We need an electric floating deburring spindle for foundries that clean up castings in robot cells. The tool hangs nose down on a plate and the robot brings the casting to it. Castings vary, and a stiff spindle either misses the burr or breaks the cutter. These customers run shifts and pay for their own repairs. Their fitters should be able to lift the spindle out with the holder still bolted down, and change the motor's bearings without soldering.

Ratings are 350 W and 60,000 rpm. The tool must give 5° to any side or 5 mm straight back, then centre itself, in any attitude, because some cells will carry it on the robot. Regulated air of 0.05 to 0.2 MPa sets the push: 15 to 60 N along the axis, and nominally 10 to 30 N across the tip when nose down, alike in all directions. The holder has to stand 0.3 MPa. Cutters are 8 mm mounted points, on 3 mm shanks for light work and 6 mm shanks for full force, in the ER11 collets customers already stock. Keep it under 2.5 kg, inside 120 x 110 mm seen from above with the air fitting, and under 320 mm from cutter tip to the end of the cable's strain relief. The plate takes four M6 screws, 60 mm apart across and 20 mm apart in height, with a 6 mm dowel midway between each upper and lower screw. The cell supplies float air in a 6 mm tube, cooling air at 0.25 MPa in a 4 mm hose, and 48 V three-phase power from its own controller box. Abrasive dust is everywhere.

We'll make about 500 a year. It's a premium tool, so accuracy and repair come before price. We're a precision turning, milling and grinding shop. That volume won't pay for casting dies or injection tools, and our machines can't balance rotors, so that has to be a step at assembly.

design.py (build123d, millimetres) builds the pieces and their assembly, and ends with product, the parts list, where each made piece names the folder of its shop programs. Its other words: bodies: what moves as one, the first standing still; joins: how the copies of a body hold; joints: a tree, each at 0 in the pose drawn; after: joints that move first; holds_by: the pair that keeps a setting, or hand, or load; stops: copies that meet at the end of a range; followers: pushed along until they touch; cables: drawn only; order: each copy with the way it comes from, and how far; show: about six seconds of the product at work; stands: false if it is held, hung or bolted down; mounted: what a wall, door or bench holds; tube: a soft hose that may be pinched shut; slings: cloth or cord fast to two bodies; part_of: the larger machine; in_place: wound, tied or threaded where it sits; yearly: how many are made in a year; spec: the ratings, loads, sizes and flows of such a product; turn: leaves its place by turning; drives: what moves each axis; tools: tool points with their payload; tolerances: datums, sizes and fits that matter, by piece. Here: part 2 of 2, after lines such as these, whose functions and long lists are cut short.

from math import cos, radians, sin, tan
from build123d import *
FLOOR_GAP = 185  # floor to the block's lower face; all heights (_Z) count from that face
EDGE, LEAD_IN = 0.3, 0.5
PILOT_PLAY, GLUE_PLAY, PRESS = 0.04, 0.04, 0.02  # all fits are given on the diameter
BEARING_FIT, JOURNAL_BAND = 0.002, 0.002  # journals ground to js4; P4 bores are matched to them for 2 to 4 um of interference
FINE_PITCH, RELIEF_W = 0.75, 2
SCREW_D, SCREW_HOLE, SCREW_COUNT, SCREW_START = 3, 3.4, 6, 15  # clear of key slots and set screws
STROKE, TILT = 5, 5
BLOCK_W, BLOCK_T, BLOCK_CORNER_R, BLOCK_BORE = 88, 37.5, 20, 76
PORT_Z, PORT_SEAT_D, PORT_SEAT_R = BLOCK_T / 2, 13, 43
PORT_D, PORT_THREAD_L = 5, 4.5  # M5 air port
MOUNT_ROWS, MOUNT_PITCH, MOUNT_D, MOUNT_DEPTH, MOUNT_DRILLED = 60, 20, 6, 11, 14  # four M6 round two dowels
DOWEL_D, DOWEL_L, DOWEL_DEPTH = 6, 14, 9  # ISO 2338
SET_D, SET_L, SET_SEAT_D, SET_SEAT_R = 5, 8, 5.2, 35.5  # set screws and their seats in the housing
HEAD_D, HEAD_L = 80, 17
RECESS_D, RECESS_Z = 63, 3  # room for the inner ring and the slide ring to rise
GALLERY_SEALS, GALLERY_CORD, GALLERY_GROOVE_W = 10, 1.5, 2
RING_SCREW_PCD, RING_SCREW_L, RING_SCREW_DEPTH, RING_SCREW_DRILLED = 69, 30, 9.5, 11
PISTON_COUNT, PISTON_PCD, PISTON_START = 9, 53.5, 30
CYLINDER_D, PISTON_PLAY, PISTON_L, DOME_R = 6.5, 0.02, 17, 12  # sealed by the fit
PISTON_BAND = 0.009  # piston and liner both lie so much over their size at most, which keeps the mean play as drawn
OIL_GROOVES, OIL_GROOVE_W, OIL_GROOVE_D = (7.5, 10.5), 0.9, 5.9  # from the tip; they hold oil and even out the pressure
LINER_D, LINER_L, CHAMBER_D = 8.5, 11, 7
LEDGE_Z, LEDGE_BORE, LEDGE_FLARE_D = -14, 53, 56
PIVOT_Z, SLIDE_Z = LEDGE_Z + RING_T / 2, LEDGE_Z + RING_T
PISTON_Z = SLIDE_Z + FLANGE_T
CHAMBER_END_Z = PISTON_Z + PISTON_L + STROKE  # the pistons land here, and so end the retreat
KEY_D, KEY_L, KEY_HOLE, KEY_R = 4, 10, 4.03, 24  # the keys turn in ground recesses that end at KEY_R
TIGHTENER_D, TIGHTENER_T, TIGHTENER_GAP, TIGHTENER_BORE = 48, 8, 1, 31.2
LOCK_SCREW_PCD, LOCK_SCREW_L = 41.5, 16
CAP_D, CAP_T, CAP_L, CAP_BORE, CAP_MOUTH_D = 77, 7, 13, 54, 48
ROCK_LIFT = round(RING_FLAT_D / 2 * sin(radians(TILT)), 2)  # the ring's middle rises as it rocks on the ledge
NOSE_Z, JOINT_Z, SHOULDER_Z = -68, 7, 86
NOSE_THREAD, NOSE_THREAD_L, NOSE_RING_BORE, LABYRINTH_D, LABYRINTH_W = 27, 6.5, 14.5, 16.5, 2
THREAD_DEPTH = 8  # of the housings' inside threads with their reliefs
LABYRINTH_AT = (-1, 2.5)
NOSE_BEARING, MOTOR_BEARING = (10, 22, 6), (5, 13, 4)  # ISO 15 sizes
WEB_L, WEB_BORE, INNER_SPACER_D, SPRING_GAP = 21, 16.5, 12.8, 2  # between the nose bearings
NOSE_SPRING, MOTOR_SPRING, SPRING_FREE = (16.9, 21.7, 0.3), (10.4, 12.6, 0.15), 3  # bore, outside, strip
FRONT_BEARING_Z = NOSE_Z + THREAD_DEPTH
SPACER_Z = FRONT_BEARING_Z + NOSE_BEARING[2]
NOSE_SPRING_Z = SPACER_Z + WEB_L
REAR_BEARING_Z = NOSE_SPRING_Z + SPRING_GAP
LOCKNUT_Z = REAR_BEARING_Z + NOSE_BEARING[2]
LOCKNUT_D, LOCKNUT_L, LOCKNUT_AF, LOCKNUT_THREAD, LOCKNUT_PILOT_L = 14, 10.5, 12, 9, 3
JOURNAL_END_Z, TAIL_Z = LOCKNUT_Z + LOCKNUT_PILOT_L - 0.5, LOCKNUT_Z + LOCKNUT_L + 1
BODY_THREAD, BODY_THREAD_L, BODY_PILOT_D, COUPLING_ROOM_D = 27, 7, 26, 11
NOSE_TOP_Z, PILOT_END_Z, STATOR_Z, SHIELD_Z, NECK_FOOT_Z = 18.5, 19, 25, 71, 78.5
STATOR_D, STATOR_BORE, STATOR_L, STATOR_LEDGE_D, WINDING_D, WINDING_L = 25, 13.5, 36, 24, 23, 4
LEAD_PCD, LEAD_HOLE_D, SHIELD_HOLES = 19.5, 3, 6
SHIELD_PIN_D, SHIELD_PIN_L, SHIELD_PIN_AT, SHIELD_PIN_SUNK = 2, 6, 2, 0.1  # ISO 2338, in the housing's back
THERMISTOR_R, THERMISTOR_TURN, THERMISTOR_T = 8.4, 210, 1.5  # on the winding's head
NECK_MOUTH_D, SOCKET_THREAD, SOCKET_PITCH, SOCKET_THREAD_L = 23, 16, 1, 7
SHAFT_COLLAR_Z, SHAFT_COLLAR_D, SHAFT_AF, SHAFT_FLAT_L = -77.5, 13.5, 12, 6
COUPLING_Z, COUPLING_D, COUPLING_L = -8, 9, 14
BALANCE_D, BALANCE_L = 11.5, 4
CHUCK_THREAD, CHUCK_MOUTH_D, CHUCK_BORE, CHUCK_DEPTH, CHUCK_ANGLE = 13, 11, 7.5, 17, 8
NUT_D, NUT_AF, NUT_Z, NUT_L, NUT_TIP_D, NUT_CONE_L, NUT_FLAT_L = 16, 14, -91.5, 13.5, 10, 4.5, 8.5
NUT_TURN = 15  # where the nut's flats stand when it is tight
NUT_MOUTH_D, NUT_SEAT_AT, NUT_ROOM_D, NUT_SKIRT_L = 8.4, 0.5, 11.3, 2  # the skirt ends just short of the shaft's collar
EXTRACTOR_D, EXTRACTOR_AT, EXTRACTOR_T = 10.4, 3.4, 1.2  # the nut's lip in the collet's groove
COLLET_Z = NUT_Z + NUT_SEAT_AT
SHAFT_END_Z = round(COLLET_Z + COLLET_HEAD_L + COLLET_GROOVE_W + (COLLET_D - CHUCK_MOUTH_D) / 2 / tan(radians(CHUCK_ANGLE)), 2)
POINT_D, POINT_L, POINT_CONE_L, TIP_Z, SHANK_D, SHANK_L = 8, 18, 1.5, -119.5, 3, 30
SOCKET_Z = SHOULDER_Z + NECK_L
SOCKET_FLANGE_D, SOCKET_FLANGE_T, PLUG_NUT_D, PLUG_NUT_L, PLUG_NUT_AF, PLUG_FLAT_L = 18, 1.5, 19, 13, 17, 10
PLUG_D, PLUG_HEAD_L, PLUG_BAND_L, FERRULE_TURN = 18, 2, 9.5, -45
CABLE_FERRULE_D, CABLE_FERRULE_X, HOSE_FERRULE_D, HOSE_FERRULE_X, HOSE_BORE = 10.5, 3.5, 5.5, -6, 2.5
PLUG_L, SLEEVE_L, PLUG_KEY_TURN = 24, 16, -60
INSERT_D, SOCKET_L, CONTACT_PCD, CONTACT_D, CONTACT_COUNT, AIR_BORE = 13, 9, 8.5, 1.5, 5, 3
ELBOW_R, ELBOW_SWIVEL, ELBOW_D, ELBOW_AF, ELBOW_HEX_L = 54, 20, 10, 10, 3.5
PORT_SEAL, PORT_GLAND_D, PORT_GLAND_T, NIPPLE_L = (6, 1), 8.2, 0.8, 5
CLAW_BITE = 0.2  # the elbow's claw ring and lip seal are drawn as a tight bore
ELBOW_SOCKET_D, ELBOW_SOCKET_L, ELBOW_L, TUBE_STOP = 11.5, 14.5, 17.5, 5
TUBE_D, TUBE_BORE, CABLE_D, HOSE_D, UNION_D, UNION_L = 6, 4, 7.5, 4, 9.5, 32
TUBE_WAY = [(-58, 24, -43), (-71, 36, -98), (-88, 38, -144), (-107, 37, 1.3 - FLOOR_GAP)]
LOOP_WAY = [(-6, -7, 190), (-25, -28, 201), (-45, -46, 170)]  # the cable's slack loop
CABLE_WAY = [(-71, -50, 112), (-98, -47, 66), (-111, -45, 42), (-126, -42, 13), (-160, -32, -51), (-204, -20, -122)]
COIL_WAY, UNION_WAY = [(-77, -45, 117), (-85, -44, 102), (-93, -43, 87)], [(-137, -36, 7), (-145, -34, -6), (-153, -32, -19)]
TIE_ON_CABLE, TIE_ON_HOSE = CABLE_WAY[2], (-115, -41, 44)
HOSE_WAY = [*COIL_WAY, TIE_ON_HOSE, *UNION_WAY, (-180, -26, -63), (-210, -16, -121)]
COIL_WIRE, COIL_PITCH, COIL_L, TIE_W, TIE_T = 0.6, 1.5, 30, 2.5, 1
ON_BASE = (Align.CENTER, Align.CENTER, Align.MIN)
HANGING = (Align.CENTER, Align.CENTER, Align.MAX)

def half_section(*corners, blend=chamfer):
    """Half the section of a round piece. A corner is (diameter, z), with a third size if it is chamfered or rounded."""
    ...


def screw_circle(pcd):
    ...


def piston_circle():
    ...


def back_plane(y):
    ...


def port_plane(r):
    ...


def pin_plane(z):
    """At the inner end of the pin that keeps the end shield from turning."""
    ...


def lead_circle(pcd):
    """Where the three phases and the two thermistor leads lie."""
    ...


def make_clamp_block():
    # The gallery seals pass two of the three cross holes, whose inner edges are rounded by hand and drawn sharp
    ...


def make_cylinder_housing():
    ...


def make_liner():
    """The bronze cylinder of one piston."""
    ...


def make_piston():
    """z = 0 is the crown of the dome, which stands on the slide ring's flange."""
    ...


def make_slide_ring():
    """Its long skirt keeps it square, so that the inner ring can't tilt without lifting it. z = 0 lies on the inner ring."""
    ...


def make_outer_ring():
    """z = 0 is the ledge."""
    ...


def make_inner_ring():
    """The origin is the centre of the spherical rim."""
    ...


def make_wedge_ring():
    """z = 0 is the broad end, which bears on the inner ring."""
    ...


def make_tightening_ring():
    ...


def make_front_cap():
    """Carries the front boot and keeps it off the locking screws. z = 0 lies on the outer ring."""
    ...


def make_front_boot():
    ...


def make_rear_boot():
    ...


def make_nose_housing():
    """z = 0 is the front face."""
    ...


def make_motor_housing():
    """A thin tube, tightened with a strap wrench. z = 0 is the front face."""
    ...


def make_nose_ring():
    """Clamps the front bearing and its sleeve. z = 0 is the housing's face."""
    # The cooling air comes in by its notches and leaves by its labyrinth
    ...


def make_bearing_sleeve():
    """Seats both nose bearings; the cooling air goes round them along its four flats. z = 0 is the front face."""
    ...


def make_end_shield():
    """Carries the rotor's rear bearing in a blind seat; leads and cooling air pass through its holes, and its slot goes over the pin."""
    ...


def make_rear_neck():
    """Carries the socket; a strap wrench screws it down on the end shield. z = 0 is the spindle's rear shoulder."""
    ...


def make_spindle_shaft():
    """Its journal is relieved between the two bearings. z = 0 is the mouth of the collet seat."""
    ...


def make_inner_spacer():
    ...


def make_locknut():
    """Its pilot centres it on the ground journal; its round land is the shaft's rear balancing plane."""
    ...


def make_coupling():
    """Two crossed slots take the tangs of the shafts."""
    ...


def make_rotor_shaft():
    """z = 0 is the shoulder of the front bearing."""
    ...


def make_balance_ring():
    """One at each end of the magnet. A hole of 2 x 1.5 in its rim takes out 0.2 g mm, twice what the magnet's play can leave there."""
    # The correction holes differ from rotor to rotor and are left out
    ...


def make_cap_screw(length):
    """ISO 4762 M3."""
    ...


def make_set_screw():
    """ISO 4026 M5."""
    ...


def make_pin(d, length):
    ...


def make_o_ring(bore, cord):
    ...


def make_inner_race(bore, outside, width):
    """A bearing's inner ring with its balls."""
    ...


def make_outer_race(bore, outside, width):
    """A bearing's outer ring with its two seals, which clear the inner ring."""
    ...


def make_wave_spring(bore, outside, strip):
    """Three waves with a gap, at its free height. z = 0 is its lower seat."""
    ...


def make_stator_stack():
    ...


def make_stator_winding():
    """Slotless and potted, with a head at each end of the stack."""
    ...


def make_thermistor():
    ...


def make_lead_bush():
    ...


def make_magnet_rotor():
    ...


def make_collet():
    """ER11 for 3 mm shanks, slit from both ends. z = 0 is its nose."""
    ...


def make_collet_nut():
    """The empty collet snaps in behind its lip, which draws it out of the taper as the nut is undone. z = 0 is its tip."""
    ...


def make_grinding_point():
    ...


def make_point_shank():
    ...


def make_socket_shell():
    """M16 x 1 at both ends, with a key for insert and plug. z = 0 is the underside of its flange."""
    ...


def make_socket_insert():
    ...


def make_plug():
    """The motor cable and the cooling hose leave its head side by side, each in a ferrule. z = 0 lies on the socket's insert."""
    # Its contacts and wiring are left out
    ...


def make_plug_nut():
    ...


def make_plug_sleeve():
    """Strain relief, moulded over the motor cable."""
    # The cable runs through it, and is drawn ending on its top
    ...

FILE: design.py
def make_elbow_stud():
    """M5, with a recess for the port seal. z = 0 lies on the spot face."""
    with BuildPart() as stud:
        with BuildSketch():
            RegularPolygon(ELBOW_AF / 2, 6, major_radius=False)
        extrude(amount=ELBOW_HEX_L)
        revolve(half_section((0, 0), (ELBOW_AF + 2, 0, 0.9), (ELBOW_AF + 2, ELBOW_HEX_L, 0.9), (0, ELBOW_HEX_L)), Axis.Z, mode=Mode.INTERSECT)
        Cylinder(PORT_GLAND_D / 2, PORT_GLAND_T, align=ON_BASE, mode=Mode.SUBTRACT)
        Cylinder(PORT_D / 2, PORT_THREAD_L, align=HANGING)
        Cylinder(PORT_D / 2, ELBOW_HEX_L + NIPPLE_L, align=ON_BASE)
        Hole(AIR_BORE / 2 - 0.25)
    return stud.part


def make_elbow_body():
    """Push-in elbow for 6 mm tube. The origin is its knee; the stud lies along +X and the tube leaves along -Z."""
    arm = ELBOW_R - PORT_SEAT_R - ELBOW_HEX_L
    with BuildPart() as elbow:
        with BuildSketch(Plane.YZ):
            Circle(ELBOW_D / 2)
        extrude(amount=arm)
        Sphere(ELBOW_D / 2 + 0.1)
        with BuildSketch(Plane.YZ.offset(arm)):
            Circle(ELBOW_D / 2 + 0.25)
        extrude(amount=-3)
        revolve(half_section(
            (0, -ELBOW_L), (ELBOW_D + 0.5, -ELBOW_L, EDGE), (ELBOW_D + 0.5, 1.7 - ELBOW_L, EDGE), (TUBE_D + 2.5, 1.7 - ELBOW_L),
            (TUBE_D + 2.5, -ELBOW_SOCKET_L), (ELBOW_SOCKET_D, -ELBOW_SOCKET_L, EDGE), (ELBOW_SOCKET_D, -3.5, LEAD_IN),
            (ELBOW_D - 0.2, -3.5), (ELBOW_D - 0.2, 0), (0, 0)), Axis.Z)
        with Locations((0, 0, -TUBE_STOP)):
            Cylinder(TUBE_D / 2 - CLAW_BITE, ELBOW_L, align=HANGING, mode=Mode.SUBTRACT)
        with Locations((0, 0, TUBE_BORE / 2)):
            Cylinder(TUBE_BORE / 2, ELBOW_L, align=HANGING, mode=Mode.SUBTRACT)
        with BuildSketch(Plane.YZ):
            Circle(AIR_BORE / 2)
        extrude(amount=arm, mode=Mode.SUBTRACT)
        with Locations(Plane.YZ.offset(arm)):
            Hole((PORT_D - 2 * PRESS) / 2, NIPPLE_L)
    return elbow.part


ELBOW_PLACE = Pos(-ELBOW_R, 0, PORT_Z) * Rot(X=ELBOW_SWIVEL)


def make_air_tube():
    """As it hangs from the elbow, in the elbow's coordinates."""
    way = [(ELBOW_PLACE.inverse() * Pos(point)).position for point in TUBE_WAY]
    with BuildPart() as tube:
        with BuildLine():
            held = Line((0, 0, -TUBE_STOP), (0, 0, -ELBOW_L - 2))
            Spline(held @ 1, *way, tangents=[held % 1, way[-1] - way[-2]])
        with BuildSketch(Plane.XY.offset(-TUBE_STOP)):
            Circle(TUBE_D / 2)
            Circle(TUBE_BORE / 2, mode=Mode.SUBTRACT)
        sweep()
    return tube.part


def make_hose_union():
    """Push-in union for 4 mm hose."""
    # The two lengths of hose are drawn as one that runs through it
    with BuildPart() as union:
        revolve(half_section(
            (HOSE_D, 0), (UNION_D - 1, 0), (UNION_D - 1, 2), (UNION_D, 2), (UNION_D, UNION_L / 2 - 3, LEAD_IN),
            (HOSE_D + 2, UNION_L / 2 - 3), (HOSE_D + 2, UNION_L / 2 - 1.5), (UNION_D - 1, UNION_L / 2 - 1.5),
            (UNION_D - 1, UNION_L / 2, EDGE), (HOSE_D, UNION_L / 2)), Axis.Z)
        mirror(about=Plane.XY)
    return union.part


def make_hose_guard():
    # An open-wound coil, drawn as a ribbed sleeve
    turns, crest = round(COIL_L / COIL_PITCH), HOSE_D + 2 * COIL_WIRE
    with BuildPart() as guard:
        ribs = [(crest - EDGE * (1 - k % 2), (k * COIL_PITCH - COIL_L) / 2) for k in range(2 * turns + 1)]
        revolve(half_section((HOSE_D, -COIL_L / 2), *ribs, (HOSE_D, COIL_L / 2)), Axis.Z)
    return guard.part


def make_cable_tie():
    """Round the cable at the origin and the hose beside it on +X."""
    hose_x = (CABLE_D + HOSE_D) / 2
    with BuildPart() as tie:
        with BuildSketch():
            with Locations(((hose_x - CABLE_D / 2 + HOSE_D / 2) / 2, 0)):
                SlotOverall(CABLE_D + HOSE_D + 2 * TIE_T, CABLE_D + 2 * TIE_T)
                SlotOverall(CABLE_D + HOSE_D, CABLE_D, mode=Mode.SUBTRACT)
            with Locations((hose_x + HOSE_D / 2, 0)):
                Rectangle(12, TIE_T, align=(Align.MIN, Align.CENTER))
        extrude(amount=TIE_W / 2, both=True)
        with Locations((hose_x + HOSE_D, 0, 0)):
            Box(HOSE_D, 4, 4.5)
    return tie.part


# ================================================================ assembly
def at(z=0, turn=0):
    """On the axis, at a height above the block's lower face."""
    return Location((0, 0, FLOOR_GAP + z), (0, 0, turn))


def point(x, y, z):
    return [x, y, FLOOR_GAP + z]


def on_hose(start, middle, end):
    """In the middle of a straight stretch of the hose, with z along it."""
    return at() * Plane(middle, z_dir=Vector(end) - Vector(start)).location


def tie_place():
    along = (Vector(CABLE_WAY[3]) - Vector(CABLE_WAY[1])).normalized()
    toward_hose = along.cross(Vector(TIE_ON_HOSE) - Vector(TIE_ON_CABLE)).cross(along)
    return at() * Plane(TIE_ON_CABLE, x_dir=toward_hose, z_dir=along).location


LOCK_SCREW_Z = LEDGE_Z - TIGHTENER_GAP - TIGHTENER_T
WINDING_TOP_Z = STATOR_Z + STATOR_L + WINDING_L
CONTACT_Z, CONTACT_L = SOCKET_Z - SOCKET_THREAD_L - 3, 15
SLEEVE_Z = SOCKET_Z + SOCKET_FLANGE_T + PLUG_NUT_L + PLUG_L
MOTOR_BEARING_ZS = (NOSE_TOP_Z - MOTOR_BEARING[2], SHIELD_Z)

if __name__ == "__main__":
    ring_screw, lock_screw, set_screw = make_cap_screw(RING_SCREW_L), make_cap_screw(LOCK_SCREW_L), make_set_screw()
    dowel, key, contact = make_pin(DOWEL_D, DOWEL_L), make_pin(KEY_D, KEY_L), make_pin(CONTACT_D, CONTACT_L)
    gallery_seal, lead_bush = make_o_ring(BLOCK_BORE - 2 * GALLERY_CORD, GALLERY_CORD), make_lead_bush()
    liner, piston, balance_ring = make_liner(), make_piston(), make_balance_ring()
    nose_inner, nose_outer = make_inner_race(*NOSE_BEARING), make_outer_race(*NOSE_BEARING)
    motor_inner, motor_outer = make_inner_race(*MOTOR_BEARING), make_outer_race(*MOTOR_BEARING)
    assembly = Compound(children=[
        at() * make_clamp_block(),  # Clamp block-1
        *[at() * back_plane(BLOCK_W / 2 - DOWEL_DEPTH).location * p * dowel for p in GridLocations(MOUNT_ROWS, 0, 2, 1)],  # Dowel
        at() * make_cylinder_housing(),  # Cylinder housing-1
        *[at(PORT_Z + side * GALLERY_SEALS / 2) * gallery_seal for side in (-1, 1)],  # Gallery seal
        *[at() * back_plane(SET_SEAT_R + SET_L).location * p * set_screw for p in GridLocations(0, MOUNT_PITCH, 1, 2)],  # Set screw
        *[at(RECESS_Z) * p * liner for p in piston_circle()],  # Liner
        *[at(PISTON_Z) * p * piston for p in piston_circle()],  # Piston
        at(SLIDE_Z) * make_slide_ring(),  # Slide ring-1
        at(LEDGE_Z) * make_outer_ring(),  # Outer ring-1
        at(-HEAD_L) * make_front_cap(),  # Front cap-1
        *[at(-HEAD_L - CAP_T) * p * Rot(X=180) * ring_screw for p in screw_circle(RING_SCREW_PCD)],  # Ring screw
        at(PIVOT_Z) * make_inner_ring(),  # Inner ring-1
        *[at(PIVOT_Z) * p * Rot(Y=90) * key for p in PolarLocations(KEY_R, 2)],  # Key
        at(LEDGE_Z) * make_wedge_ring(),  # Wedge ring-1
        at(LEDGE_Z - TIGHTENER_GAP) * make_tightening_ring(),  # Tightening ring-1
        *[at(LOCK_SCREW_Z) * p * Rot(X=180) * lock_screw for p in screw_circle(LOCK_SCREW_PCD)],  # Locking screw
        at(-HEAD_L) * make_front_boot(),  # Front boot-1
        at(BLOCK_T) * make_rear_boot(),  # Rear boot-1
        at(NOSE_Z) * make_nose_housing(),  # Nose housing-1
        at(NOSE_Z) * make_nose_ring(),  # Nose ring-1
        at(FRONT_BEARING_Z) * nose_outer,  # Front bearing outer-1
        at(FRONT_BEARING_Z) * nose_inner,  # Front bearing inner-1
        at(FRONT_BEARING_Z) * make_bearing_sleeve(),  # Bearing sleeve-1
        at(SPACER_Z) * make_inner_spacer(),  # Inner spacer-1
        at(NOSE_SPRING_Z) * make_wave_spring(*NOSE_SPRING),  # Nose wave spring-1
        at(REAR_BEARING_Z) * nose_outer,  # Rear bearing outer-1
        at(REAR_BEARING_Z) * nose_inner,  # Rear bearing inner-1
        at(LOCKNUT_Z) * make_locknut(),  # Locknut-1
        at(SHAFT_END_Z) * make_spindle_shaft(),  # Spindle shaft-1
        at(COLLET_Z) * make_collet(),  # Collet-1
        at(NUT_Z, NUT_TURN) * make_collet_nut(),  # Collet nut-1
        at(TIP_Z + POINT_L / 2) * make_point_shank(),  # Point shank-1
        at(TIP_Z) * make_grinding_point(),  # Grinding point-1
        at(COUPLING_Z) * make_coupling(),  # Coupling-1
        at(NOSE_TOP_Z, 90) * make_rotor_shaft(),  # Rotor shaft-1
        at(STATOR_Z) * make_magnet_rotor(),  # Magnet rotor-1
        *[at(z) * balance_ring for z in (STATOR_Z - BALANCE_L, STATOR_Z + STATOR_L)],  # Balance ring
        *[at(z) * motor_outer for z in MOTOR_BEARING_ZS],  # Motor bearing outer
        *[at(z) * motor_inner for z in MOTOR_BEARING_ZS],  # Motor bearing inner
        at(SHIELD_Z + MOTOR_BEARING[2]) * make_wave_spring(*MOTOR_SPRING),  # Motor wave spring-1
        at(JOINT_Z) * make_motor_housing(),  # Motor housing-1
        at(STATOR_Z) * make_stator_stack(),  # Stator stack-1
        at(STATOR_Z) * make_stator_winding(),  # Stator winding-1
        at(WINDING_TOP_Z, THERMISTOR_TURN) * Pos(THERMISTOR_R, 0) * make_thermistor(),  # Thermistor-1
        at() * pin_plane(SHIELD_Z + SHIELD_PIN_AT).location * make_pin(SHIELD_PIN_D, SHIELD_PIN_L),  # Shield pin-1
        at(SHIELD_Z) * make_end_shield(),  # End shield-1
        *[at(SHIELD_Z) * p * lead_bush for p in lead_circle(LEAD_PCD)],  # Lead bush
        at(SHOULDER_Z) * make_rear_neck(),  # Rear neck-1
        at(SOCKET_Z) * make_socket_shell(),  # Socket shell-1
        at(SOCKET_Z) * make_socket_insert(),  # Socket insert-1
        *[at(CONTACT_Z) * p * contact for p in lead_circle(CONTACT_PCD)],  # Socket contact
        at(SOCKET_Z) * make_plug(),  # Plug-1
        at(SOCKET_Z + SOCKET_FLANGE_T) * make_plug_nut(),  # Plug nut-1
        at(SLEEVE_Z, FERRULE_TURN) * Pos(CABLE_FERRULE_X, 0) * make_plug_sleeve(),  # Plug sleeve-1
        at() * port_plane(PORT_SEAT_R + PORT_GLAND_T / 2).location * make_o_ring(*PORT_SEAL),  # Port seal-1
        at() * port_plane(PORT_SEAT_R).location * make_elbow_stud(),  # Elbow stud-1
        at() * ELBOW_PLACE * make_elbow_body(),  # Elbow body-1
        at() * ELBOW_PLACE * make_air_tube(),  # Air tube-1
        on_hose(*COIL_WAY) * make_hose_guard(),  # Hose guard-1
        on_hose(*UNION_WAY) * make_hose_union(),  # Hose union-1
        tie_place() * make_cable_tie(),  # Cable tie-1
    ])


# ================================================================ product
def copies(name, count):
    return [f"{name}-{k + 1}" for k in range(count)]


def thread(male, d, z0, z1, pitch=FINE_PITCH):
    return {"male": male, "d": d, "pitch": pitch, "from": [0, 0, z0], "to": [0, 0, z1]}


def made(folder, material, finish, *threads):
    return {"folder": folder, "material": material, "finish": finish, **({"threads": list(threads)} if threads else {})}


def wave_spring(bore, outside, strip, newtons):
    return {"bought": f"wave spring {bore} x {outside} x {strip}, {SPRING_FREE} free, {newtons} N at {SPRING_GAP}",
            "material": "spring steel", "finish": "steel", "flexible": True}


def toleranced(d, band, *heights):
    """A diameter that is held to a band of its own, at each of these heights."""
    return {"features": [{"at": [0, 0, z], "d": d, "size": list(band)} for z in heights]}


def put(names, way, travel):
    return {"put": [names] if isinstance(names, str) else names, "from": way, "travel": travel}


def motor_lead(index, d, finish, start_z):
    """From the winding's head through the end shield to a contact of the socket."""
    low, high = (lead_circle(pcd).locations[index].position for pcd in (LEAD_PCD, CONTACT_PCD))
    return {"d": d, "finish": finish, "through": [
        ["spindle", point(low.X, low.Y, start_z), UP], ["spindle", point(low.X, low.Y, NECK_FOOT_Z - 2), UP],
        ["spindle", point(high.X, high.Y, SHOULDER_Z + 4), UP], ["spindle", point(high.X, high.Y, CONTACT_Z), UP]]}


def supply_line(d, ferrule_x, start_z, way):
    """From its ferrule on the plug over the slack loop and down to the controller."""
    shift = Vector(ferrule_x, 0, 0).rotate(Axis.Z, FERRULE_TURN)
    stations = [shift + Vector(0, 0, start_z), *(shift + Vector(p) for p in LOOP_WAY), *map(Vector, way)]
    headings = [(b - a).normalized() for a, b in zip(stations, stations[2:] + stations[-1:])]
    return {"d": d, "finish": "black rubber", "through": [
        ["spindle", point(*stations[0]), UP], *(["holder", point(*p), list(h)] for p, h in zip(stations[1:], headings))]}


UP, DOWN, BACK, LEFT, RIGHT = [0, 0, 1], [0, 0, -1], [0, 1, 0], [-1, 0, 0], [1, 0, 0]
PIVOT = point(0, 0, PIVOT_Z)
ALUMINIUM, STAINLESS = "aluminium 6061-T6", "stainless steel 303"
MOTOR = "frameless brushless motor 25 x 44, two poles, sensorless, 48 V 350 W, 60000 rpm"
SOCKET = "motor socket M16 with clip-in insert and air way, five contacts 15 A, 30 A for 2 s"
PLUG = "motor cable plug M16 with air way, five contacts 15 A, 30 A for 2 s"
ELBOW = "push-in swivel elbow M5 for 6 mm tube, 10 bar"
MOUNTED_POINT = "mounted grinding point 8 x 18, green silicon carbide, 3 mm shank, 70000 rpm"
NOSE_BEARING_NAME = "sealed hybrid angular contact ball bearing 71900 C 2RZ P4 10x22x6, greased for life"
MOTOR_BEARING_NAME = "shielded hybrid ball bearing 695 P4 C3 5x13x4"
SOCKET_PARTS = ["Socket shell-1", "Socket insert-1", *copies("Socket contact", CONTACT_COUNT)]
PISTONS, LINERS = copies("Piston", PISTON_COUNT), copies("Liner", PISTON_COUNT)
PISTON_BODIES = {f"piston {k + 1}": name for k, name in enumerate(PISTONS)}
PISTON_PLACES = [(p.position.X, p.position.Y) for p in piston_circle()]
PLUG_PARTS = ["Plug-1", "Plug nut-1", "Plug sleeve-1"]

product = {
    "name": "Floating deburring spindle",
    "yearly": 500,
    "pieces": {
        "Clamp block": made("clamp_block", ALUMINIUM, "#5a3fc4 anodised aluminium"),
        "Cylinder housing": made("cylinder_housing", ALUMINIUM, "#38383a anodised aluminium"),
        "Liner": made("liner", "phosphor bronze", "bronze"),
        "Piston": made("piston", "stainless steel 420", "stainless steel"),
        "Slide ring": made("slide_ring", "stainless steel 420", "stainless steel"),
        "Outer ring": made("outer_ring", "bearing steel 100Cr6", "steel"),
        "Inner ring": made("inner_ring", "case-hardening steel 16MnCr5", "steel"),
        "Wedge ring": made("wedge_ring", "alloy steel 42CrMo4", "blackened steel"),
        "Tightening ring": made("tightening_ring", "steel C45", "blackened steel"),
        "Front cap": made("front_cap", ALUMINIUM, "#38383a anodised aluminium"),
        "Front boot": made("front_boot", "rubber NBR", "black rubber"),
        "Rear boot": made("rear_boot", "rubber NBR", "black rubber"),
        "Nose housing": made("nose_housing", STAINLESS, "stainless steel",
                             thread(False, NOSE_THREAD, 0, THREAD_DEPTH - RELIEF_W),
                             thread(True, BODY_THREAD, JOINT_Z - NOSE_Z + RELIEF_W, JOINT_Z - NOSE_Z + BODY_THREAD_L)),
        "Motor housing": made("motor_housing", STAINLESS, "stainless steel",
                              thread(False, BODY_THREAD, 0, THREAD_DEPTH - RELIEF_W),
                              thread(False, BODY_THREAD, SHOULDER_Z - JOINT_Z, SHOULDER_Z - JOINT_Z - THREAD_DEPTH + RELIEF_W)),
        "Nose ring": made("nose_ring", "steel C45", "blackened steel", thread(True, NOSE_THREAD, RELIEF_W, NOSE_THREAD_L)),
        "Bearing sleeve": made("bearing_sleeve", STAINLESS, "stainless steel"),
        "Inner spacer": made("inner_spacer", STAINLESS, "stainless steel"),
        "End shield": made("end_shield", STAINLESS, "stainless steel"),
        "Rear neck": made("rear_neck", STAINLESS, "stainless steel", thread(True, BODY_THREAD, 0, NECK_FOOT_Z - SHOULDER_Z)),
        "Spindle shaft": made("spindle_shaft", "stainless steel 420", "stainless steel",
                              thread(True, CHUCK_THREAD, SHAFT_COLLAR_Z - RELIEF_W - SHAFT_END_Z, 0),
                              thread(True, LOCKNUT_THREAD, JOURNAL_END_Z + RELIEF_W - SHAFT_END_Z, TAIL_Z - SHAFT_END_Z)),
        "Locknut": made("locknut", STAINLESS, "stainless steel", thread(False, LOCKNUT_THREAD, LOCKNUT_PILOT_L, LOCKNUT_L)),
        "Coupling": made("coupling", "acetal (POM)", "white plastic"),
        "Rotor shaft": made("rotor_shaft", "stainless steel 420", "stainless steel"),
        "Balance ring": made("balance_ring", "brass C360", "brass"),
        "Collet": {"bought": f"ER11 collet {SHANK_D} mm, ISO 15488 B, 46 HRC, run-out 0.005", "material": "spring steel", "finish": "steel"},
        "Collet nut": {"bought": f"ER11 high-speed collet nut M{CHUCK_THREAD} x {FINE_PITCH} with extractor lip, balanced for 60000 rpm",
                       "material": "stainless steel 420", "finish": "stainless steel",
                       "threads": [thread(False, CHUCK_THREAD, NUT_L - NUT_SKIRT_L, EXTRACTOR_AT + EXTRACTOR_T)]},
        "Dowel": {"bought": f"ISO2338 {DOWEL_D}x{DOWEL_L}"},
        "Shield pin": {"bought": f"ISO2338 {SHIELD_PIN_D}x{SHIELD_PIN_L}"},
        "Key": {"bought": f"hardened dowel pin {KEY_D} x {KEY_L}, ISO 8734", "material": "bearing steel 100Cr6", "finish": "steel"},
        "Set screw": {"bought": f"ISO4026 M{SET_D}x{SET_L}"},
        "Ring screw": {"bought": f"ISO4762 M{SCREW_D}x{RING_SCREW_L}"},
        "Locking screw": {"bought": f"ISO4762 M{SCREW_D}x{LOCK_SCREW_L}"},
        "Gallery seal": {"bought": f"ORING {BLOCK_BORE - 2 * GALLERY_CORD:g}x{GALLERY_CORD}"},
        "Port seal": {"bought": "ORING {}x{}".format(*PORT_SEAL)},
        "Front bearing outer": {"bought": NOSE_BEARING_NAME, "finish": "steel", "grams": 5},
        "Front bearing inner": {"bought": NOSE_BEARING_NAME, "finish": "steel", "grams": 4},
        "Rear bearing outer": {"bought": NOSE_BEARING_NAME, "finish": "steel", "grams": 5},
        "Rear bearing inner": {"bought": NOSE_BEARING_NAME, "finish": "steel", "grams": 4},
        "Motor bearing outer": {"bought": MOTOR_BEARING_NAME, "finish": "steel", "grams": 1.3},
        "Motor bearing inner": {"bought": MOTOR_BEARING_NAME, "finish": "steel", "grams": 0.9},
        # Preloads the nose bearings back to back, so that all balls of the front one stay loaded at the full force on the tip
        "Nose wave spring": wave_spring(*NOSE_SPRING, 60),
        "Motor wave spring": wave_spring(*MOTOR_SPRING, 12),
        "Stator stack": {"bought": MOTOR, "finish": "steel", "grams": 53},
        "Stator winding": {"bought": MOTOR, "finish": "copper", "grams": 50},
        "Magnet rotor": {"bought": MOTOR, "finish": "dark grey paint", "grams": 16},
        "Thermistor": {"bought": "NTC thermistor 10k", "finish": "black plastic", "grams": 0.1},
        "Lead bush": {"bought": "insulating shoulder bush 2 x 3 x 7.5", "material": "PA6", "finish": "white plastic", "grams": 0.05},
        "Socket shell": {"bought": SOCKET, "material": "brass", "finish": "black paint", "grams": 9, "threads": [
            thread(True, SOCKET_THREAD, 0, -SOCKET_THREAD_L, SOCKET_PITCH),
            thread(True, SOCKET_THREAD, SOCKET_FLANGE_T, SOCKET_L, SOCKET_PITCH)]},
        "Socket insert": {"bought": SOCKET, "material": "PBT-GF30", "finish": "black plastic", "grams": 1.2},
        "Socket contact": {"bought": SOCKET, "material": "brass", "finish": "brass", "grams": 0.2},
        "Plug": {"bought": PLUG, "finish": "chrome", "grams": 20},
        "Plug nut": {"bought": PLUG, "material": "brass", "finish": "chrome", "grams": 10,
                     "threads": [thread(False, SOCKET_THREAD, 0, PLUG_NUT_L - 2, SOCKET_PITCH)]},
        "Plug sleeve": {"bought": PLUG, "material": "rubber", "finish": "black rubber", "grams": 1},
        "Elbow stud": {"bought": ELBOW, "material": "brass", "finish": "brass", "grams": 4,
                       "threads": [thread(True, PORT_D, 0, -PORT_THREAD_L, 0.8)]},
        "Elbow body": {"bought": ELBOW, "material": "PBT-GF30", "finish": "white plastic", "grams": 3},
        "Air tube": {"bought": "polyurethane air tube 6 x 4, 8 bar", "material": "TPU", "finish": "clear", "tube": TUBE_D, "grams": 4},
        "Hose guard": {"bought": "bend guard coil for 4 mm hose", "material": "stainless steel 304", "finish": "stainless steel", "grams": 0.8},
        "Hose union": {"bought": "push-in union for 4 mm hose, 10 bar", "material": "PBT-GF30", "finish": "white plastic", "grams": 2},
        "Cable tie": {"bought": "cable tie 2.5 mm", "material": "PA6", "finish": "white plastic", "grams": 0.2},
        "Grinding point": {"bought": MOUNTED_POINT, "finish": "#5c9678 paint", "grams": 2},
        "Point shank": {"bought": MOUNTED_POINT, "finish": "steel", "grams": 2},
    },
    "tolerances": {
        "Liner": toleranced(CYLINDER_D, (0, PISTON_BAND), LINER_L / 2),
        "Piston": toleranced(CYLINDER_D - PISTON_PLAY, (0, PISTON_BAND),
                             OIL_GROOVES[0] / 2, sum(OIL_GROOVES) / 2, (OIL_GROOVES[1] + PISTON_L) / 2),
        "Spindle shaft": toleranced(NOSE_BEARING[0] + BEARING_FIT, (-JOURNAL_BAND, JOURNAL_BAND),
                                    *(z + NOSE_BEARING[2] / 2 - SHAFT_END_Z for z in (FRONT_BEARING_Z, REAR_BEARING_Z))),
        "Rotor shaft": toleranced(MOTOR_BEARING[0] + BEARING_FIT, (-JOURNAL_BAND, JOURNAL_BAND),
                                  *(z + MOTOR_BEARING[2] / 2 - NOSE_TOP_Z for z in MOTOR_BEARING_ZS)),
    },
    "bodies": {
        "holder": ["Clamp block-1"],
        **{body: [name] for body, name in PISTON_BODIES.items()},
        "slide ring": ["Slide ring-1"],
        "keys": copies("Key", 2),
        "spindle": ["Inner ring-1", "Wedge ring-1", "Tightening ring-1", *copies("Locking screw", SCREW_COUNT), "Nose housing-1",
                    "Nose ring-1", "Front bearing outer-1", "Bearing sleeve-1", "Nose wave spring-1", "Rear bearing outer-1",
                    *copies("Motor bearing outer", 2), "Motor wave spring-1", "Motor housing-1", "Stator stack-1",
                    "Stator winding-1", "Thermistor-1", "Shield pin-1", "End shield-1", *copies("Lead bush", CONTACT_COUNT),
                    "Rear neck-1", *SOCKET_PARTS, *PLUG_PARTS],
        "shaft": ["Spindle shaft-1", "Front bearing inner-1", "Inner spacer-1", "Rear bearing inner-1", "Locknut-1", "Collet-1",
                  "Collet nut-1", "Point shank-1", "Grinding point-1", "Coupling-1", "Rotor shaft-1", "Magnet rotor-1",
                  *copies("Balance ring", 2), *copies("Motor bearing inner", 2)],
    },
    # Tightening: M3 screws 0.8 N m; set screws only snug, as their tips stand in seats; locknut, nose ring and socket 3 N m;
    # neck and collet nut 5 N m; housings 10 N m. The fine threads on thin tubes engage five turns or more, and shear at under 20 MPa.
    "joins": [
        *[[name, "Clamp block-1", "press"] for name in copies("Dowel", 2)],
        *[[name, "Cylinder housing-1", "glue"] for name in LINERS],  # retaining compound, which also seals them
        ["Front boot-1", "Front cap-1", "snap"],
        ["Rear boot-1", "Cylinder housing-1", "snap"],
        ["Elbow body-1", "Elbow stud-1", "press"],  # a sealed swivel inside the bought elbow
        ["Air tube-1", "Elbow body-1", "press"],  # held by the elbow's claw ring
        ["Wedge ring-1", "Nose housing-1", "clamp"],  # a taper lock: six screws draw a cone over the slit wedge
        ["Stator stack-1", "Motor housing-1", "glue"],
        ["Thermistor-1", "Stator winding-1", "glue"],
        *[[name, "End shield-1", "glue"] for name in copies("Lead bush", CONTACT_COUNT)],
        ["Shield pin-1", "Motor housing-1", "press"],
        *[[name, "Rotor shaft-1", "glue"] for name in ("Magnet rotor-1", *copies("Balance ring", 2))],
        *[[name, "Rotor shaft-1", "press"] for name in copies("Motor bearing inner", 2)],
        ["Front bearing inner-1", "Spindle shaft-1", "press"],
        ["Rear bearing inner-1", "Spindle shaft-1", "press"],
        ["Collet-1", "Collet nut-1", "snap"],
        ["Collet-1", "Point shank-1", "clamp"],  # a chuck: the nut drives the slit collet into the shaft's taper
        # These four are screwed, with low-strength thread locker that the wrench still undoes
        ["Locknut-1", "Spindle shaft-1", "glue"],
        ["Nose ring-1", "Nose housing-1", "glue"],
        ["Nose housing-1", "Motor housing-1", "glue"],
        ["Rear neck-1", "Motor housing-1", "glue"],
    ],

    # The keys slide and swing in the outer ring's slots (retreat, tilt about y); the inner ring turns on them (tilt about x).
    "joints": [
        {"name": "float", "type": "turn-slide", "on": "holder", "moves": "keys", "at": PIVOT, "axis": UP, "about": BACK,
         "range": {"slide": [0, STROKE], "turn": [-TILT, TILT]}, "after": {"float.slide": ROCK_LIFT}, "holds_by": ["Slide ring-1", "Inner ring-1"]},
        {"name": "tilt", "type": "hinge", "on": "keys", "moves": "spindle", "at": PIVOT, "axis": RIGHT,
         "range": [-TILT, TILT], "after": {"float.slide": ROCK_LIFT}, "holds_by": ["Slide ring-1", "Inner ring-1"]},
        {"name": "slide ring", "type": "slide", "on": "holder", "moves": "slide ring", "at": point(0, 0, RECESS_Z), "axis": UP,
         "range": [0, STROKE], "holds_by": "load"},
        *[{"name": body, "type": "slide", "on": "holder", "moves": body, "at": point(*xy, RECESS_Z), "axis": UP,
           "range": [0, STROKE], "holds_by": "load"} for body, xy in zip(PISTON_BODIES, PISTON_PLACES)],
        {"name": "spindle", "type": "hinge", "on": "spindle", "moves": "shaft", "at": point(0, 0, FRONT_BEARING_Z), "axis": DOWN},
    ],
    "stops": [
        {"joint": "float.slide", "at": 0, "between": ["Inner ring-1", "Outer ring-1"]},
        *[{"joint": joint, "at": angle, "between": ["Motor housing-1", "Cylinder housing-1"]}
          for joint in ("float.turn", "tilt") for angle in (-TILT, TILT)],
        *[{"joint": body, "at": STROKE, "between": [name, "Cylinder housing-1"]} for body, name in PISTON_BODIES.items()],
    ],
    "followers": [
        {"joint": "slide ring", "between": ["Slide ring-1", "Inner ring-1"], "toward": -1},
        *[{"joint": body, "between": [name, "Slide ring-1"], "toward": -1} for body, name in PISTON_BODIES.items()],
    ],
    "slings": [["Front boot-1", "holder", "spindle"], ["Rear boot-1", "holder", "spindle"]],
    # 350 W at 60,000 rpm is 0.056 N m; the peak holds for 2 s, below 16,700 rpm. The float is passive.
    "drives": [{"joint": "spindle", "by": ["Stator winding-1", "Magnet rotor-1"], "rated": 0.056, "peak": 0.2, "speed": 360000, "brake": False}],
    "tools": [{"on": "Grinding point-1", "at": point(0, 0, TIP_Z), "payload_kg": 3}],
    # Supply: the controller is a box of its own on 100 to 220 V, with the fuse, the earth and the overcurrent trip.
    # Rails, both isolated from the mains: three phases of 48 V, 8 A (28 A at peak torque), and 5 V, 1 mA for the sensor.
    # Motor: controller's power stage - motor cable - plug - contacts 1 to 3 - red, yellow and blue lead - star-connected winding.
    # Thermistor: controller's heat trip - motor cable - plug - contacts 4 and 5 - two white leads.
    # There is no brake, encoder or board in the tool; the controller senses speed from the winding and brakes electrically.
    # Stop: the cell's emergency stop and door switch cut the controller's power stage through a safety relay.
    # Cooling air, 30 l/min: hose - plug - neck - end shield - motor gap - bypass holes - notches and flats of the bearing sleeve -
    # notches and labyrinth of the nose ring. It goes round all four bearings, which are sealed, and cools their seats.
    "cables": [
        # Each lead has 25 mm to spare, folded into the neck, and is drawn without it
        *[motor_lead(k, 1.6, f"{colour} plastic", WINDING_TOP_Z) for k, colour in enumerate(("red", "yellow", "blue"))],
        *[motor_lead(k, 0.8, "white plastic", WINDING_TOP_Z + THERMISTOR_T) for k in (3, 4)],
        supply_line(CABLE_D, CABLE_FERRULE_X, SLEEVE_Z + SLEEVE_L, CABLE_WAY),
        supply_line(HOSE_D, HOSE_FERRULE_X, SLEEVE_Z, HOSE_WAY),
    ],
    "order": [
        {"put": ["Clamp block-1"]},
        put(copies("Dowel", 2), BACK, 20),
        {"group": "cylinder", "steps": [
            {"put": ["Cylinder housing-1"]}, put(LINERS, DOWN, 35), put("Gallery seal-1", UP, 40), put("Gallery seal-2", UP, 30)]},
        put("@cylinder", DOWN, 60),
        put(copies("Set screw", 2), BACK, 20),
        put(PISTONS, DOWN, 35),  # with the housing nose up; each is matched to its liner, and goes in with a film of thin oil
        put("Slide ring-1", DOWN, 60),  # its skirt and face get a soft grease; it lies on the pistons
        # The ring is greased all over and set into the outer ring in the open; the grease holds its keys until the slots keep them in.
        # The locking screws go in loose here, and are drawn tight once the spindle's collar lies on the hub
        {"group": "pivot", "steps": [
            {"put": ["Outer ring-1"]},
            {"group": "ring", "steps": [
                {"put": ["Inner ring-1"]}, put("Key-1", RIGHT, 15), put("Key-2", LEFT, 15), put("Wedge ring-1", DOWN, 15),
                put("Tightening ring-1", DOWN, 15), put(copies("Locking screw", SCREW_COUNT), DOWN, 25)]},
            put("@ring", UP, 30)]},
        put("@pivot", DOWN, 25),  # gripped by the tightening ring, and located by the register
        put("Front cap-1", DOWN, 20),
        put(copies("Ring screw", SCREW_COUNT), DOWN, 45),
        {"group": "motor spindle", "steps": [
            {"put": ["Nose housing-1"]},
            # Balancing: this cartridge is run in its own bearings and balanced to G1 (0.012 g mm) in two planes,
            # by grinding on the shaft's collar and on the locknut's round land.
            {"group": "nose shaft", "steps": [
                {"put": ["Spindle shaft-1"]}, put(["Front bearing inner-1", "Front bearing outer-1"], UP, 65),
                put("Inner spacer-1", UP, 60), put("Bearing sleeve-1", UP, 65), put("Nose wave spring-1", UP, 40),
                put(["Rear bearing inner-1", "Rear bearing outer-1"], UP, 35), put("Locknut-1", UP, 30)]},
            put("@nose shaft", DOWN, 75),
            put("Nose ring-1", DOWN, 35),
            put("Coupling-1", UP, 35),
            # Balancing: once its glue has cured, the rotor is balanced on its journals to G1 (0.006 g mm) in two planes,
            # by drilling the two brass rings; then its bearings go on.
            {"group": "rotor", "steps": [
                {"put": ["Rotor shaft-1"]}, put("Balance ring-1", UP, 60), put("Magnet rotor-1", UP, 60), put("Balance ring-2", UP, 20),
                put(["Motor bearing inner-1", "Motor bearing outer-1"], DOWN, 25),
                put(["Motor bearing inner-2", "Motor bearing outer-2"], UP, 10)]},
            put("@rotor", UP, 25),
            {"group": "stator", "steps": [
                {"put": ["Motor housing-1"]}, put(["Stator stack-1", "Stator winding-1"], UP, 75), put("Thermistor-1", UP, 30),
                put("Shield pin-1", BACK, 10)]},
            put("@stator", UP, 80),
            put("Motor wave spring-1", UP, 20),
            {"group": "end shield", "steps": [{"put": ["End shield-1"]}, put(copies("Lead bush", CONTACT_COUNT), DOWN, 12)]},
            put("@end shield", UP, 25),  # its slot is on the pin before the neck touches it, so the neck can't turn it and drag the leads
            put("Rear neck-1", UP, 20),
            put(SOCKET_PARTS[0], UP, 20),  # screwed in over the loose leads, so that they aren't twisted
            put(SOCKET_PARTS[1:], UP, 25)]},
        put("@motor spindle", UP, 145),
        put("Front boot-1", DOWN, 80),
        put("Rear boot-1", UP, 90),
        {"group": "chuck", "steps": [{"put": ["Collet nut-1"]}, put("Collet-1", UP, 20)]},
        put("@chuck", DOWN, 20),
        put(["Point shank-1", "Grinding point-1"], DOWN, 30),
        put("Port seal-1", LEFT, 15),
        put(["Elbow stud-1", "Elbow body-1"], LEFT, 20),
        put("Air tube-1", [0, sin(radians(ELBOW_SWIVEL)), -cos(radians(ELBOW_SWIVEL))], 20),
        put(PLUG_PARTS, UP, 20),
        put(["Hose guard-1", "Hose union-1"], DOWN, 40),  # both go on along the hose
        {"put": ["Cable tie-1"], "in_place": "tied"},
    ],
    "show": [
        {"move": {"spindle": 720}, "seconds": 0.6},
        {"move": {"spindle": 1440, "float.slide": STROKE}, "seconds": 0.7},
        {"move": {"spindle": 2160, "float.slide": 0}, "seconds": 0.7},
        *[{"move": {"spindle": 2880 + 360 * k, "float.slide": ROCK_LIFT, "float.turn": round(TILT * cos(radians(45 * k)), 1),
                    "tilt": round(TILT * sin(radians(45 * k)), 1)}, "seconds": 0.4, "steady": True} for k in range(9)],
        {"move": {"spindle": 6480, "float.slide": 0, "float.turn": 0, "tilt": 0}, "seconds": 0.7},
    ],
    "stands": False,
    "mounted": ["Clamp block-1"],
    "part_of": "robot deburring cell",
    "spec": {
        "grams": 2000,
        "volts": 48, "watts": 350,
        "loads": [{"on": "Point shank-1", "newtons": 30, "way": RIGHT, "at": point(0, 0, TIP_Z + POINT_L / 2)},
                  {"joint": "spindle", "newton_metres": 0.2}, {"in": "Cylinder housing-1", "bar": 3}],
        "flows": [{"of": "air", "bar": 2, "in": point(*TUBE_WAY[-2]), "out": point(*PISTON_PLACES[0], CHAMBER_END_Z - STROKE / 2)},
                  {"of": "air", "bar": 2.5, "in": point(0, 0, SOCKET_Z),  # the regulator's pressure; most is lost in the hose
                   "out": point(0, (LABYRINTH_D + SHAFT_COLLAR_D) / 4, NOSE_Z + LABYRINTH_AT[0])}],
        "mates": [["Clamp block-1", f"M{MOUNT_D}"]],
    },
}
